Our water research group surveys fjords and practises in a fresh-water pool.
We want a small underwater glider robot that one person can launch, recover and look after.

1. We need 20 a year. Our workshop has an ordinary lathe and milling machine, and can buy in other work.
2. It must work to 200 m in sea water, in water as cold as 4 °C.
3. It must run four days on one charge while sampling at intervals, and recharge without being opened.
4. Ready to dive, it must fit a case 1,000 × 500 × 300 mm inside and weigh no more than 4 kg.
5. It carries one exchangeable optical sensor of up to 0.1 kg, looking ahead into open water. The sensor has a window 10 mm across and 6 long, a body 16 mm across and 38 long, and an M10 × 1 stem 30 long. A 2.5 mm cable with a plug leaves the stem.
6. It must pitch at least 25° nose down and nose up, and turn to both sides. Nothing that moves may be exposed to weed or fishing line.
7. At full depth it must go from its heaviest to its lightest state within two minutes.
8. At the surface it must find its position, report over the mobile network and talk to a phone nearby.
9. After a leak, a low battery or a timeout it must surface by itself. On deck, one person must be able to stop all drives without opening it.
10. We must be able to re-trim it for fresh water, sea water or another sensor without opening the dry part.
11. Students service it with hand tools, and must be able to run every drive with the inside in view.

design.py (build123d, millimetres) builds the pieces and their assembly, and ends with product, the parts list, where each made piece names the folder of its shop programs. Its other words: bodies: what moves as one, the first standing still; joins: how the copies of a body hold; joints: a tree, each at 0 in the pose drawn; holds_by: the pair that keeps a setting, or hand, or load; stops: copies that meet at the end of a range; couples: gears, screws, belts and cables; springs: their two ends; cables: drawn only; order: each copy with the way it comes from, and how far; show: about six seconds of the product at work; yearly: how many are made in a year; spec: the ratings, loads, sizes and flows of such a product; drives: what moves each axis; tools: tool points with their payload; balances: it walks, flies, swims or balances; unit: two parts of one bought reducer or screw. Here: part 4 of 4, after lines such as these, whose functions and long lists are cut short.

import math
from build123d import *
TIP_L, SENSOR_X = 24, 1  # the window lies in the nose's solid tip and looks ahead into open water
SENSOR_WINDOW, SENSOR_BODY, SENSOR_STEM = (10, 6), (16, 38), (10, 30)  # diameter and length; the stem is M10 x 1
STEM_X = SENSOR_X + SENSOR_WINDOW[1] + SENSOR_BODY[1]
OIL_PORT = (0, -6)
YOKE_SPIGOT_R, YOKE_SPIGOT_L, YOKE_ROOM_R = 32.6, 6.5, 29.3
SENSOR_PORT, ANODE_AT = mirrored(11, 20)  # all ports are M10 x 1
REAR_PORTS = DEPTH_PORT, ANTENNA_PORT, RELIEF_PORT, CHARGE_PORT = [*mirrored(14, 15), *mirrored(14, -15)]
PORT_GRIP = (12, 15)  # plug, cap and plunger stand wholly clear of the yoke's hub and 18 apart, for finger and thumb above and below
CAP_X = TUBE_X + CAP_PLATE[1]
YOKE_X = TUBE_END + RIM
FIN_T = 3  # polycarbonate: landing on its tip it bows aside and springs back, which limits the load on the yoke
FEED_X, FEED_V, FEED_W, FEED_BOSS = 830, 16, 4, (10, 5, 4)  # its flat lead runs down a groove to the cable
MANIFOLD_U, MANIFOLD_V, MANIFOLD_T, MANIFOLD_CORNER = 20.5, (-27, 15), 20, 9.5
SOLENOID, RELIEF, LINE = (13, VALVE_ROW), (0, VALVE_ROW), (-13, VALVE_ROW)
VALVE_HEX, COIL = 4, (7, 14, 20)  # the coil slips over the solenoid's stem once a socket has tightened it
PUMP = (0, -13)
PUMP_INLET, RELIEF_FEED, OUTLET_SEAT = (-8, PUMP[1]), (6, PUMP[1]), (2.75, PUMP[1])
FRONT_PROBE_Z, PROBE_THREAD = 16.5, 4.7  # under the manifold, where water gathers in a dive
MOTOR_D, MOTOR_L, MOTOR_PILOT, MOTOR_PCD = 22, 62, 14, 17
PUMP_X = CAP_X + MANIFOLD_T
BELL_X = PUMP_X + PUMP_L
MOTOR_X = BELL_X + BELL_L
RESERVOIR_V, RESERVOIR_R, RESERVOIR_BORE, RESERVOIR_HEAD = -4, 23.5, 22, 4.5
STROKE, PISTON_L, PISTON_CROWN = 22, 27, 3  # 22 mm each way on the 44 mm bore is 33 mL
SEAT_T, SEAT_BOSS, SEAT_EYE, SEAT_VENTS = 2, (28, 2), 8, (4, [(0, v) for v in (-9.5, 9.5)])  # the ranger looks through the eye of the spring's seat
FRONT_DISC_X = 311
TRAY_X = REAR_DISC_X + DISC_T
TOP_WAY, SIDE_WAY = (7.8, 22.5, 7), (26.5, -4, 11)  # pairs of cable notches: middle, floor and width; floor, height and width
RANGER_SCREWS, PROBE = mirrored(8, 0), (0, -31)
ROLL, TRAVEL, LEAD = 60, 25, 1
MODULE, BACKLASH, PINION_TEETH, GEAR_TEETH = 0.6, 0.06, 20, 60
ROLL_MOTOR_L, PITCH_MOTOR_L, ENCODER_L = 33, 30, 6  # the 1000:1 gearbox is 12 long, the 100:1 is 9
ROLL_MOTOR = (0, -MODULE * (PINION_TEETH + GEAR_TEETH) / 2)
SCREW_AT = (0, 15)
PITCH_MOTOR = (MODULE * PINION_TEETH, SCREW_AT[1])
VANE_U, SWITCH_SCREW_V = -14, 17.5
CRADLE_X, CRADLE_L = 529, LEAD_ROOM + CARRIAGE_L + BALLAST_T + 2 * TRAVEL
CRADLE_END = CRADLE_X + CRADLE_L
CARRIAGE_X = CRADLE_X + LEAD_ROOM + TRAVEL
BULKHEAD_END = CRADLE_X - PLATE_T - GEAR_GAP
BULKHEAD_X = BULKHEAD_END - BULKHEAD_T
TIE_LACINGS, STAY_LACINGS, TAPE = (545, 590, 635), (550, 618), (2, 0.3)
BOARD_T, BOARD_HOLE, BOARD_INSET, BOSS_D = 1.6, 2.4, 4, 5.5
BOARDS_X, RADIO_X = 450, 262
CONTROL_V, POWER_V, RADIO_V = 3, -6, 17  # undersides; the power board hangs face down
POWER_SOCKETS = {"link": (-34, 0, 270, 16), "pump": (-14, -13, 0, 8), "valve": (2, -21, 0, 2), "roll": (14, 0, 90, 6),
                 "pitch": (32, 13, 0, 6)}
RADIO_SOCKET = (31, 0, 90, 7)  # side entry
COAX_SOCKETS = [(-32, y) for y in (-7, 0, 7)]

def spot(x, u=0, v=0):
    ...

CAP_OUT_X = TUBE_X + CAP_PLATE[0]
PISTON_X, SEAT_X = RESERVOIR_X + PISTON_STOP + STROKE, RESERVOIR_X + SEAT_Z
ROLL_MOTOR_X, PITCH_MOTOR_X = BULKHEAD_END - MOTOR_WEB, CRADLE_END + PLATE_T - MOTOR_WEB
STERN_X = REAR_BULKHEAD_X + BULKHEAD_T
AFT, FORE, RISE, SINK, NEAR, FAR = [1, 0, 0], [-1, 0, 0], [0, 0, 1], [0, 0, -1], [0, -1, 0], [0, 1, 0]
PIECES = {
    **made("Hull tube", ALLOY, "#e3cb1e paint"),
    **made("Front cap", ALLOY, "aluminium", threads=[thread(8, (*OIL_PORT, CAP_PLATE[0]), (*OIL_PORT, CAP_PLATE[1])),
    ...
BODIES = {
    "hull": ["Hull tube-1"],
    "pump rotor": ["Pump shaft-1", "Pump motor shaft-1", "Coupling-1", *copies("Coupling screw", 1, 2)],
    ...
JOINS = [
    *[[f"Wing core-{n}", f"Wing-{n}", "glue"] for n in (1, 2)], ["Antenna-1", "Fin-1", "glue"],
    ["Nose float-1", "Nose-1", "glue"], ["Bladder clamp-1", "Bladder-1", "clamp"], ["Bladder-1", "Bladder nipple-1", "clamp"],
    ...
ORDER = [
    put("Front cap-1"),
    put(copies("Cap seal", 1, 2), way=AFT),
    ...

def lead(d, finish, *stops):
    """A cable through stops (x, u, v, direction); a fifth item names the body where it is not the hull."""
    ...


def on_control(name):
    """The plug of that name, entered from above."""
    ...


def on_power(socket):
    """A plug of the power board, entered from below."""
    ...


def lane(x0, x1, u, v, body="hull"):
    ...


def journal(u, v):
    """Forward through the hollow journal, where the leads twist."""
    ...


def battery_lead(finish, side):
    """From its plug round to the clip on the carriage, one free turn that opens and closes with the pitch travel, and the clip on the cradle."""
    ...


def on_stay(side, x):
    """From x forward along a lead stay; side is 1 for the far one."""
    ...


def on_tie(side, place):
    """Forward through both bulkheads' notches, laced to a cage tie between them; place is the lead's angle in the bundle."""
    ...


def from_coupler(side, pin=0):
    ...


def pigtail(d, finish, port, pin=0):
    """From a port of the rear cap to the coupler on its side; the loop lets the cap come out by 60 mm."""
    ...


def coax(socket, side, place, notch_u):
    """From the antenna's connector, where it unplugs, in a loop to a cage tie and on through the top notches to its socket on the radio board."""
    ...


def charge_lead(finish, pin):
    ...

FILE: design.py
def radio_lead(d, finish, pin, notch):
    x, u, v, way = on_control("radio")
    return lead(d, finish, (RADIO_X + RADIO_SOCKET[0] + 5.8, pin, RADIO_V + BOARD_T + 2.4, AFT), *lane(FRONT_DISC_X, TRAY_X + 8, *notch), (x - pin, u, v, way))


WIRE, RED, GREY = "black rubber", "red plastic", "grey plastic"
LINK_X = on_control("link")[0]
# Rails, all from the pack (14.4 V, 3 A fuse on the power board):
#   VBAT 14.4 V, 2.4 A peak, behind a MOSFET that the changeover reed switch SW1 works; a magnet in the pod's pocket cuts it, and all drives with it.
#     pump motor 2.4 ohm, chopped at 1.5 A: DRV8313 half bridges with shunt and comparator, and their commutator, which resets them after a fault
#       and runs the pump backward while the solenoid is open;
#       pump cable (3 phases, 3 Hall signals and their supply)
#     roll and pitch motor, limited to 0.19 and 0.16 A: one DRV8871 each, 6-core leads with their encoders
#     solenoid valve 0.17 A: low-side MOSFET with flyback diode, 2-core lead
#   5 V, 1 A, step-down converter on the power board: Hall sensors, fluorometer; by the 16-way link to the control board, and on to the radio board.
#   3.3 V, 20 mA, regulator on the power board: the commutator and its pull-ups, so that it works at the controller's logic level;
#     a Schottky diode clamps its reversing input to this rail.
#   3.3 V, 0.2 A, regulator on the control board: controller, inertial unit, memory, hull pressure, depth sensor, ranger, angle sensor, encoders, limits, leak probes.
#   3.3 V, 0.7 A, regulator on the radio board: LTE-M modem with GNSS (it works from 2.6 V), and Bluetooth; three coaxial leads to the antenna's connector.
#   Three load switches keep sensors off between uses: the fluorometer, the limits with the encoders, and the pump's Hall sensors.
#   Charging: 16.8 V, 1 A, from the sealed connector through a diode to the pack. There are no brakes and no fans.
CABLES = [
    battery_lead(RED, -1), battery_lead(GREY, 0), battery_lead(WIRE, 1),  # plus, thermistor, minus
    charge_lead(RED, -1), charge_lead(WIRE, 1), pigtail(1.2, RED, CHARGE_PORT, 1), pigtail(1.2, WIRE, CHARGE_PORT, -1), pigtail(1.6, WIRE, DEPTH_PORT),
    # The leads through the journal get their plugs' housings after they are threaded.
    lead(1.6, GREY, (PITCH_MOTOR_X - PITCH_MOTOR_L, *PITCH_MOTOR, FORE, "cradle"), *on_stay(1, STAY_LACINGS[-1] + 4),
         (CRADLE_X + 7, 11, 5, [-0.1, -1, -0.35], "cradle"), *journal(2, 1), (BULKHEAD_X - 8, -5, -9, [0, -0.5, -0.85]),
         (BULKHEAD_X - 18, -13, -22, FORE), on_power(POWER_SOCKETS["pitch"])),
    lead(1.2, WIRE, (CRADLE_X + 3, VANE_U, SWITCH_SCREW_V - 7.7, SINK, "cradle"), (CRADLE_X + 5, -9, 2, [0, 0.8, -0.5], "cradle"), *journal(-2.2, -0.3),
         (BULKHEAD_X - 8, 0, 9, [0, 0.4, 1]), (BULKHEAD_X - 20, 10, 22, FORE), on_control("front limit")),
    lead(1.2, WIRE, (CRADLE_END - 9, VANE_U - 4, SWITCH_SCREW_V - 4, FORE, "cradle"), *on_stay(-1, STAY_LACINGS[-1] + 20),
         (CRADLE_X + 6.5, -12, 4.5, [0, 1, -0.2], "cradle"), *journal(-0.6, 2.2), (BULKHEAD_X - 5, 1, 10, [0, 0.3, 1]),
         (BULKHEAD_X - 17, 13, 19, FORE), on_control("rear limit")),
    lead(1.6, GREY, (ROLL_MOTOR_X - ROLL_MOTOR_L, *ROLL_MOTOR, FORE), on_power(POWER_SOCKETS["roll"])),
    lead(2.7, WIRE, (MOTOR_X + MOTOR_L - 18, MOTOR_D / 2, PUMP[1], FAR), *lane(FRONT_DISC_X - 2, TRAY_X + 1, 30, -6.5),
         (on_power(POWER_SOCKETS["pump"])[0] - 12, 13, -27.5, AFT), on_power(POWER_SOCKETS["pump"])),
    lead(1.5, RED, (PUMP_X + VALVE_HEX + COIL[2], SOLENOID[0] + 4.1, SOLENOID[1] - 4.1, AFT), *lane(FRONT_DISC_X - 25, TRAY_X + 15, 30, -2),
         (on_power(POWER_SOCKETS["valve"])[0] - 8, 21.5, -23, AFT), on_power(POWER_SOCKETS["valve"])),
    lead(1, GREY, (*on_control("link")[:3], RISE), (LINK_X - 7, 0, 18, FORE), (LINK_X - 14, 0, 10, SINK), (LINK_X - 14, 0, -13, SINK),
         (LINK_X - 7, 0, -21, AFT), on_power(POWER_SOCKETS["link"])),
    radio_lead(1.2, RED, -6, (6.3, 24.6)), radio_lead(1.2, WIRE, -3, (8, 24)), radio_lead(2.2, GREY, 4, (9.2, 26.5)),
    lead(2.5, WIRE, (CAP_X, *SENSOR_PORT, AFT), *lane(CAP_X + 45, TRAY_X + 8, -TOP_WAY[0], 27.5), on_control("fluorometer")),
    # The fluorometer's own cable has slack enough to take the nose off and unplug it.
    lead(2.5, WIRE, (STEM_X + SENSOR_STEM[1], 0, 0, AFT), (91, 6, 10, [1, 0.5, 0.6]), (114, 16, 15, AFT), (123, 8, 19.5, [0, -1, 0.4]),
         (114, 0, 22, FORE), (105, -8, 19.5, [0, -1, -0.4]), (114, -16, 15, AFT), (CAP_OUT_X - 29, *SENSOR_PORT, AFT)),
    *[coax(socket, *way) for socket, way in zip(COAX_SOCKETS, ((-1, 315, -9), (-1, 135, -6.5), (1, 225, 7.8)))],
    # The antenna's cable lies in a bow, with slack enough to draw its plug while the tail is on.
    lead(3.2, WIRE, (YOKE_X + YOKE_SPIGOT_L + 5 + PORT_GRIP[1], *ANTENNA_PORT, AFT), (775, 11, 30, [0.3, -0.2, 1]), (791, 6, 45, AFT), (807, 4, 32, [0.3, 0, -1]),
         (FEED_X - FEED_BOSS[0] / 2, (FIN_T + FEED_BOSS[2]) / 2, FEED_V + FEED_BOSS[1] / 2, AFT)),
    lead(1.5, WIRE, (SEAT_X + SEAT_T + 1, -5, RESERVOIR_V + 5, [0.4, -0.3, 1]), (TRAY_X, -13, 10, [1, -0.3, 0.8]), (TRAY_X + 12, -13, 20, AFT),
         (TRAY_X + 27, -12, 22, AFT), on_control("ranger")),
    lead(1.2, WIRE, (CAP_X + FRONT_PROBE_Z, -7, MANIFOLD_V[0] - 1, NEAR), (PUMP_X + 8, -18, -24, [1, -0.4, 0.4]), *lane(BELL_X + 30, TRAY_X - 1, -30, -5),
         (TRAY_X + 22, -30.5, 11, [0.6, 0.2, 1]), (TRAY_X + 44, -20, 21, [1, 0.5, 0]), on_control("front leak")),
    lead(1.2, WIRE, (STERN_X + 1, -7, PROBE[1] + 1, [0.4, -0.6, 1]), (STERN_X + 6, -10, -10, RISE), (STERN_X + 6, -7, 21, RISE), *on_tie(-1, 225),
         (BOARDS_X + 22, -8, 26, FORE), on_control("rear leak")),
    lead(1.6, WIRE, *from_coupler(-1), *on_tie(-1, 45), (BOARDS_X + 34, -13, 25, FORE), on_control("depth")),
    lead(1.4, WIRE, (STERN_X + 1, 0, 6, RISE), (STERN_X + 6.5, 5, 22, RISE), *on_tie(1, 135), (BULKHEAD_X - 12, 2, 20, [-0.6, -1, -0.3]), (BULKHEAD_X - 22, -12, 19, [-1, -0.7, -0.4]), on_control("angle")),
]

PUMP_TURNS = 360 * 4

product = {
    "name": "Miniature underwater glider",
    "yearly": 20,
    "balances": True,
    "pieces": PIECES,
    "bodies": BODIES,
    "joins": JOINS,
    "joints": [
        {"name": "pump", "type": "hinge", "on": "hull", "moves": "pump rotor", "at": spot(BELL_X, *PUMP), "axis": AFT},
        {"name": "buoyancy", "type": "slide", "on": "hull", "moves": "piston", "at": spot(PISTON_X, 0, RESERVOIR_V), "axis": FORE,
         "range": [-STROKE, STROKE], "holds_by": "load"},  # the oil moves it, 0.066 mm to a turn of the pump, and the shut valves hold it
        {"name": "roll", "type": "hinge", "on": "hull", "moves": "cradle", "at": spot(BULKHEAD_END), "axis": AFT, "range": [-ROLL, ROLL]},
        {"name": "pitch", "type": "slide", "on": "cradle", "moves": "carriage", "at": spot(CARRIAGE_X, *SCREW_AT), "axis": AFT, "range": [-TRAVEL, TRAVEL],
         "holds_by": ["Lead screw-1", "Lead nut-1"]},  # a lead angle of 3 degrees locks itself
        {"name": "roll motor", "type": "hinge", "on": "hull", "moves": "roll pinion", "at": spot(ROLL_MOTOR_X, *ROLL_MOTOR), "axis": AFT},
        {"name": "pitch screw", "type": "hinge", "on": "cradle", "moves": "screw", "at": spot(CRADLE_X, *SCREW_AT), "axis": AFT},
        {"name": "pitch motor", "type": "hinge", "on": "cradle", "moves": "pitch pinion", "at": spot(PITCH_MOTOR_X, *PITCH_MOTOR), "axis": AFT},
    ],
    "stops": [
        {"joint": "buoyancy", "at": STROKE, "between": ["Piston-1", "Reservoir-1"]},
        {"joint": "buoyancy", "at": -STROKE, "between": ["Piston-1", "Spring seat-1"]},
        {"joint": "pitch", "at": -TRAVEL, "between": ["Carriage-1", "Front plate-1"]},
        {"joint": "pitch", "at": TRAVEL, "between": ["Carriage weight-1", "Rear plate-1"]},
    ],
    "springs": [{"copy": "Piston spring-1", "from": ["piston", spot(PISTON_X + PISTON_CROWN, 0, RESERVOIR_V)], "to": ["hull", spot(SEAT_X, 0, RESERVOIR_V)]}],
    "couples": [
        {"follows": "roll motor", "drive": "roll", "ratio": -GEAR_TEETH / PINION_TEETH, "between": ["Pinion-1", "Roll gear-1"]},
        {"follows": "pitch screw", "drive": "pitch", "ratio": -360 / LEAD, "between": ["Lead screw-1", "Lead nut-1"], "unit": True},
        {"follows": "pitch motor", "drive": "pitch screw", "ratio": -1, "between": ["Pinion-2", "Pinion-3"]},
    ],
    "drives": [
        {"joint": "pump", "by": ["Pump motor-1", "Pump motor shaft-1"], "rated": 0.15, "peak": 0.2, "speed": 3000},  # 500 rpm, 0.8 mL/s
        {"joint": "roll", "by": ["Roll motor-1", "Roll motor shaft-1"], "rated": 0.3, "peak": 0.6, "speed": 10},
        {"joint": "pitch", "by": ["Pitch motor-1", "Pitch motor shaft-1"], "rated": 30, "peak": 60, "speed": 3},
    ],
    "tools": [{"on": "Fluorometer-1", "at": spot(SENSOR_X), "payload_kg": 0.1}],
    "cables": CABLES,
    "order": ORDER,
    "show": [
        {"move": {"pump": -PUMP_TURNS, "buoyancy": -STROKE, "pitch": -TRAVEL}, "seconds": 1.3},
        {"move": {"roll": ROLL}, "seconds": 0.8},
        {"move": {"pump": PUMP_TURNS, "buoyancy": STROKE, "pitch": TRAVEL, "roll": 0}, "seconds": 2.2, "steady": True},
        {"move": {"roll": -ROLL}, "seconds": 0.8},
        {"move": {"pump": 0, "buoyancy": 0, "pitch": 0, "roll": 0}, "seconds": 1.2},
    ],
    "spec": {"size": [860, None, 236], "grams": 3100,
             "volts": 14.4, "run_hours": 96, "ip": 68,
             "loads": [{"in": "Manifold-1", "bar": 26}, {"in": "Reservoir-1", "bar": 26},
                       {"in": "Hull tube-1", "bar": 20}],
             "flows": [{"of": "oil", "bar": 26, "in": spot(PISTON_X - 5, 0, RESERVOIR_V), "out": spot(PUMP_X + 2, *PUMP_INLET), "bore": 2},
                       {"of": "oil", "bar": 26, "in": spot(PUMP_X + 2, *PUMP), "out": spot(CAP_OUT_X - 5, *OIL_PORT), "bore": 1.4}]},
}
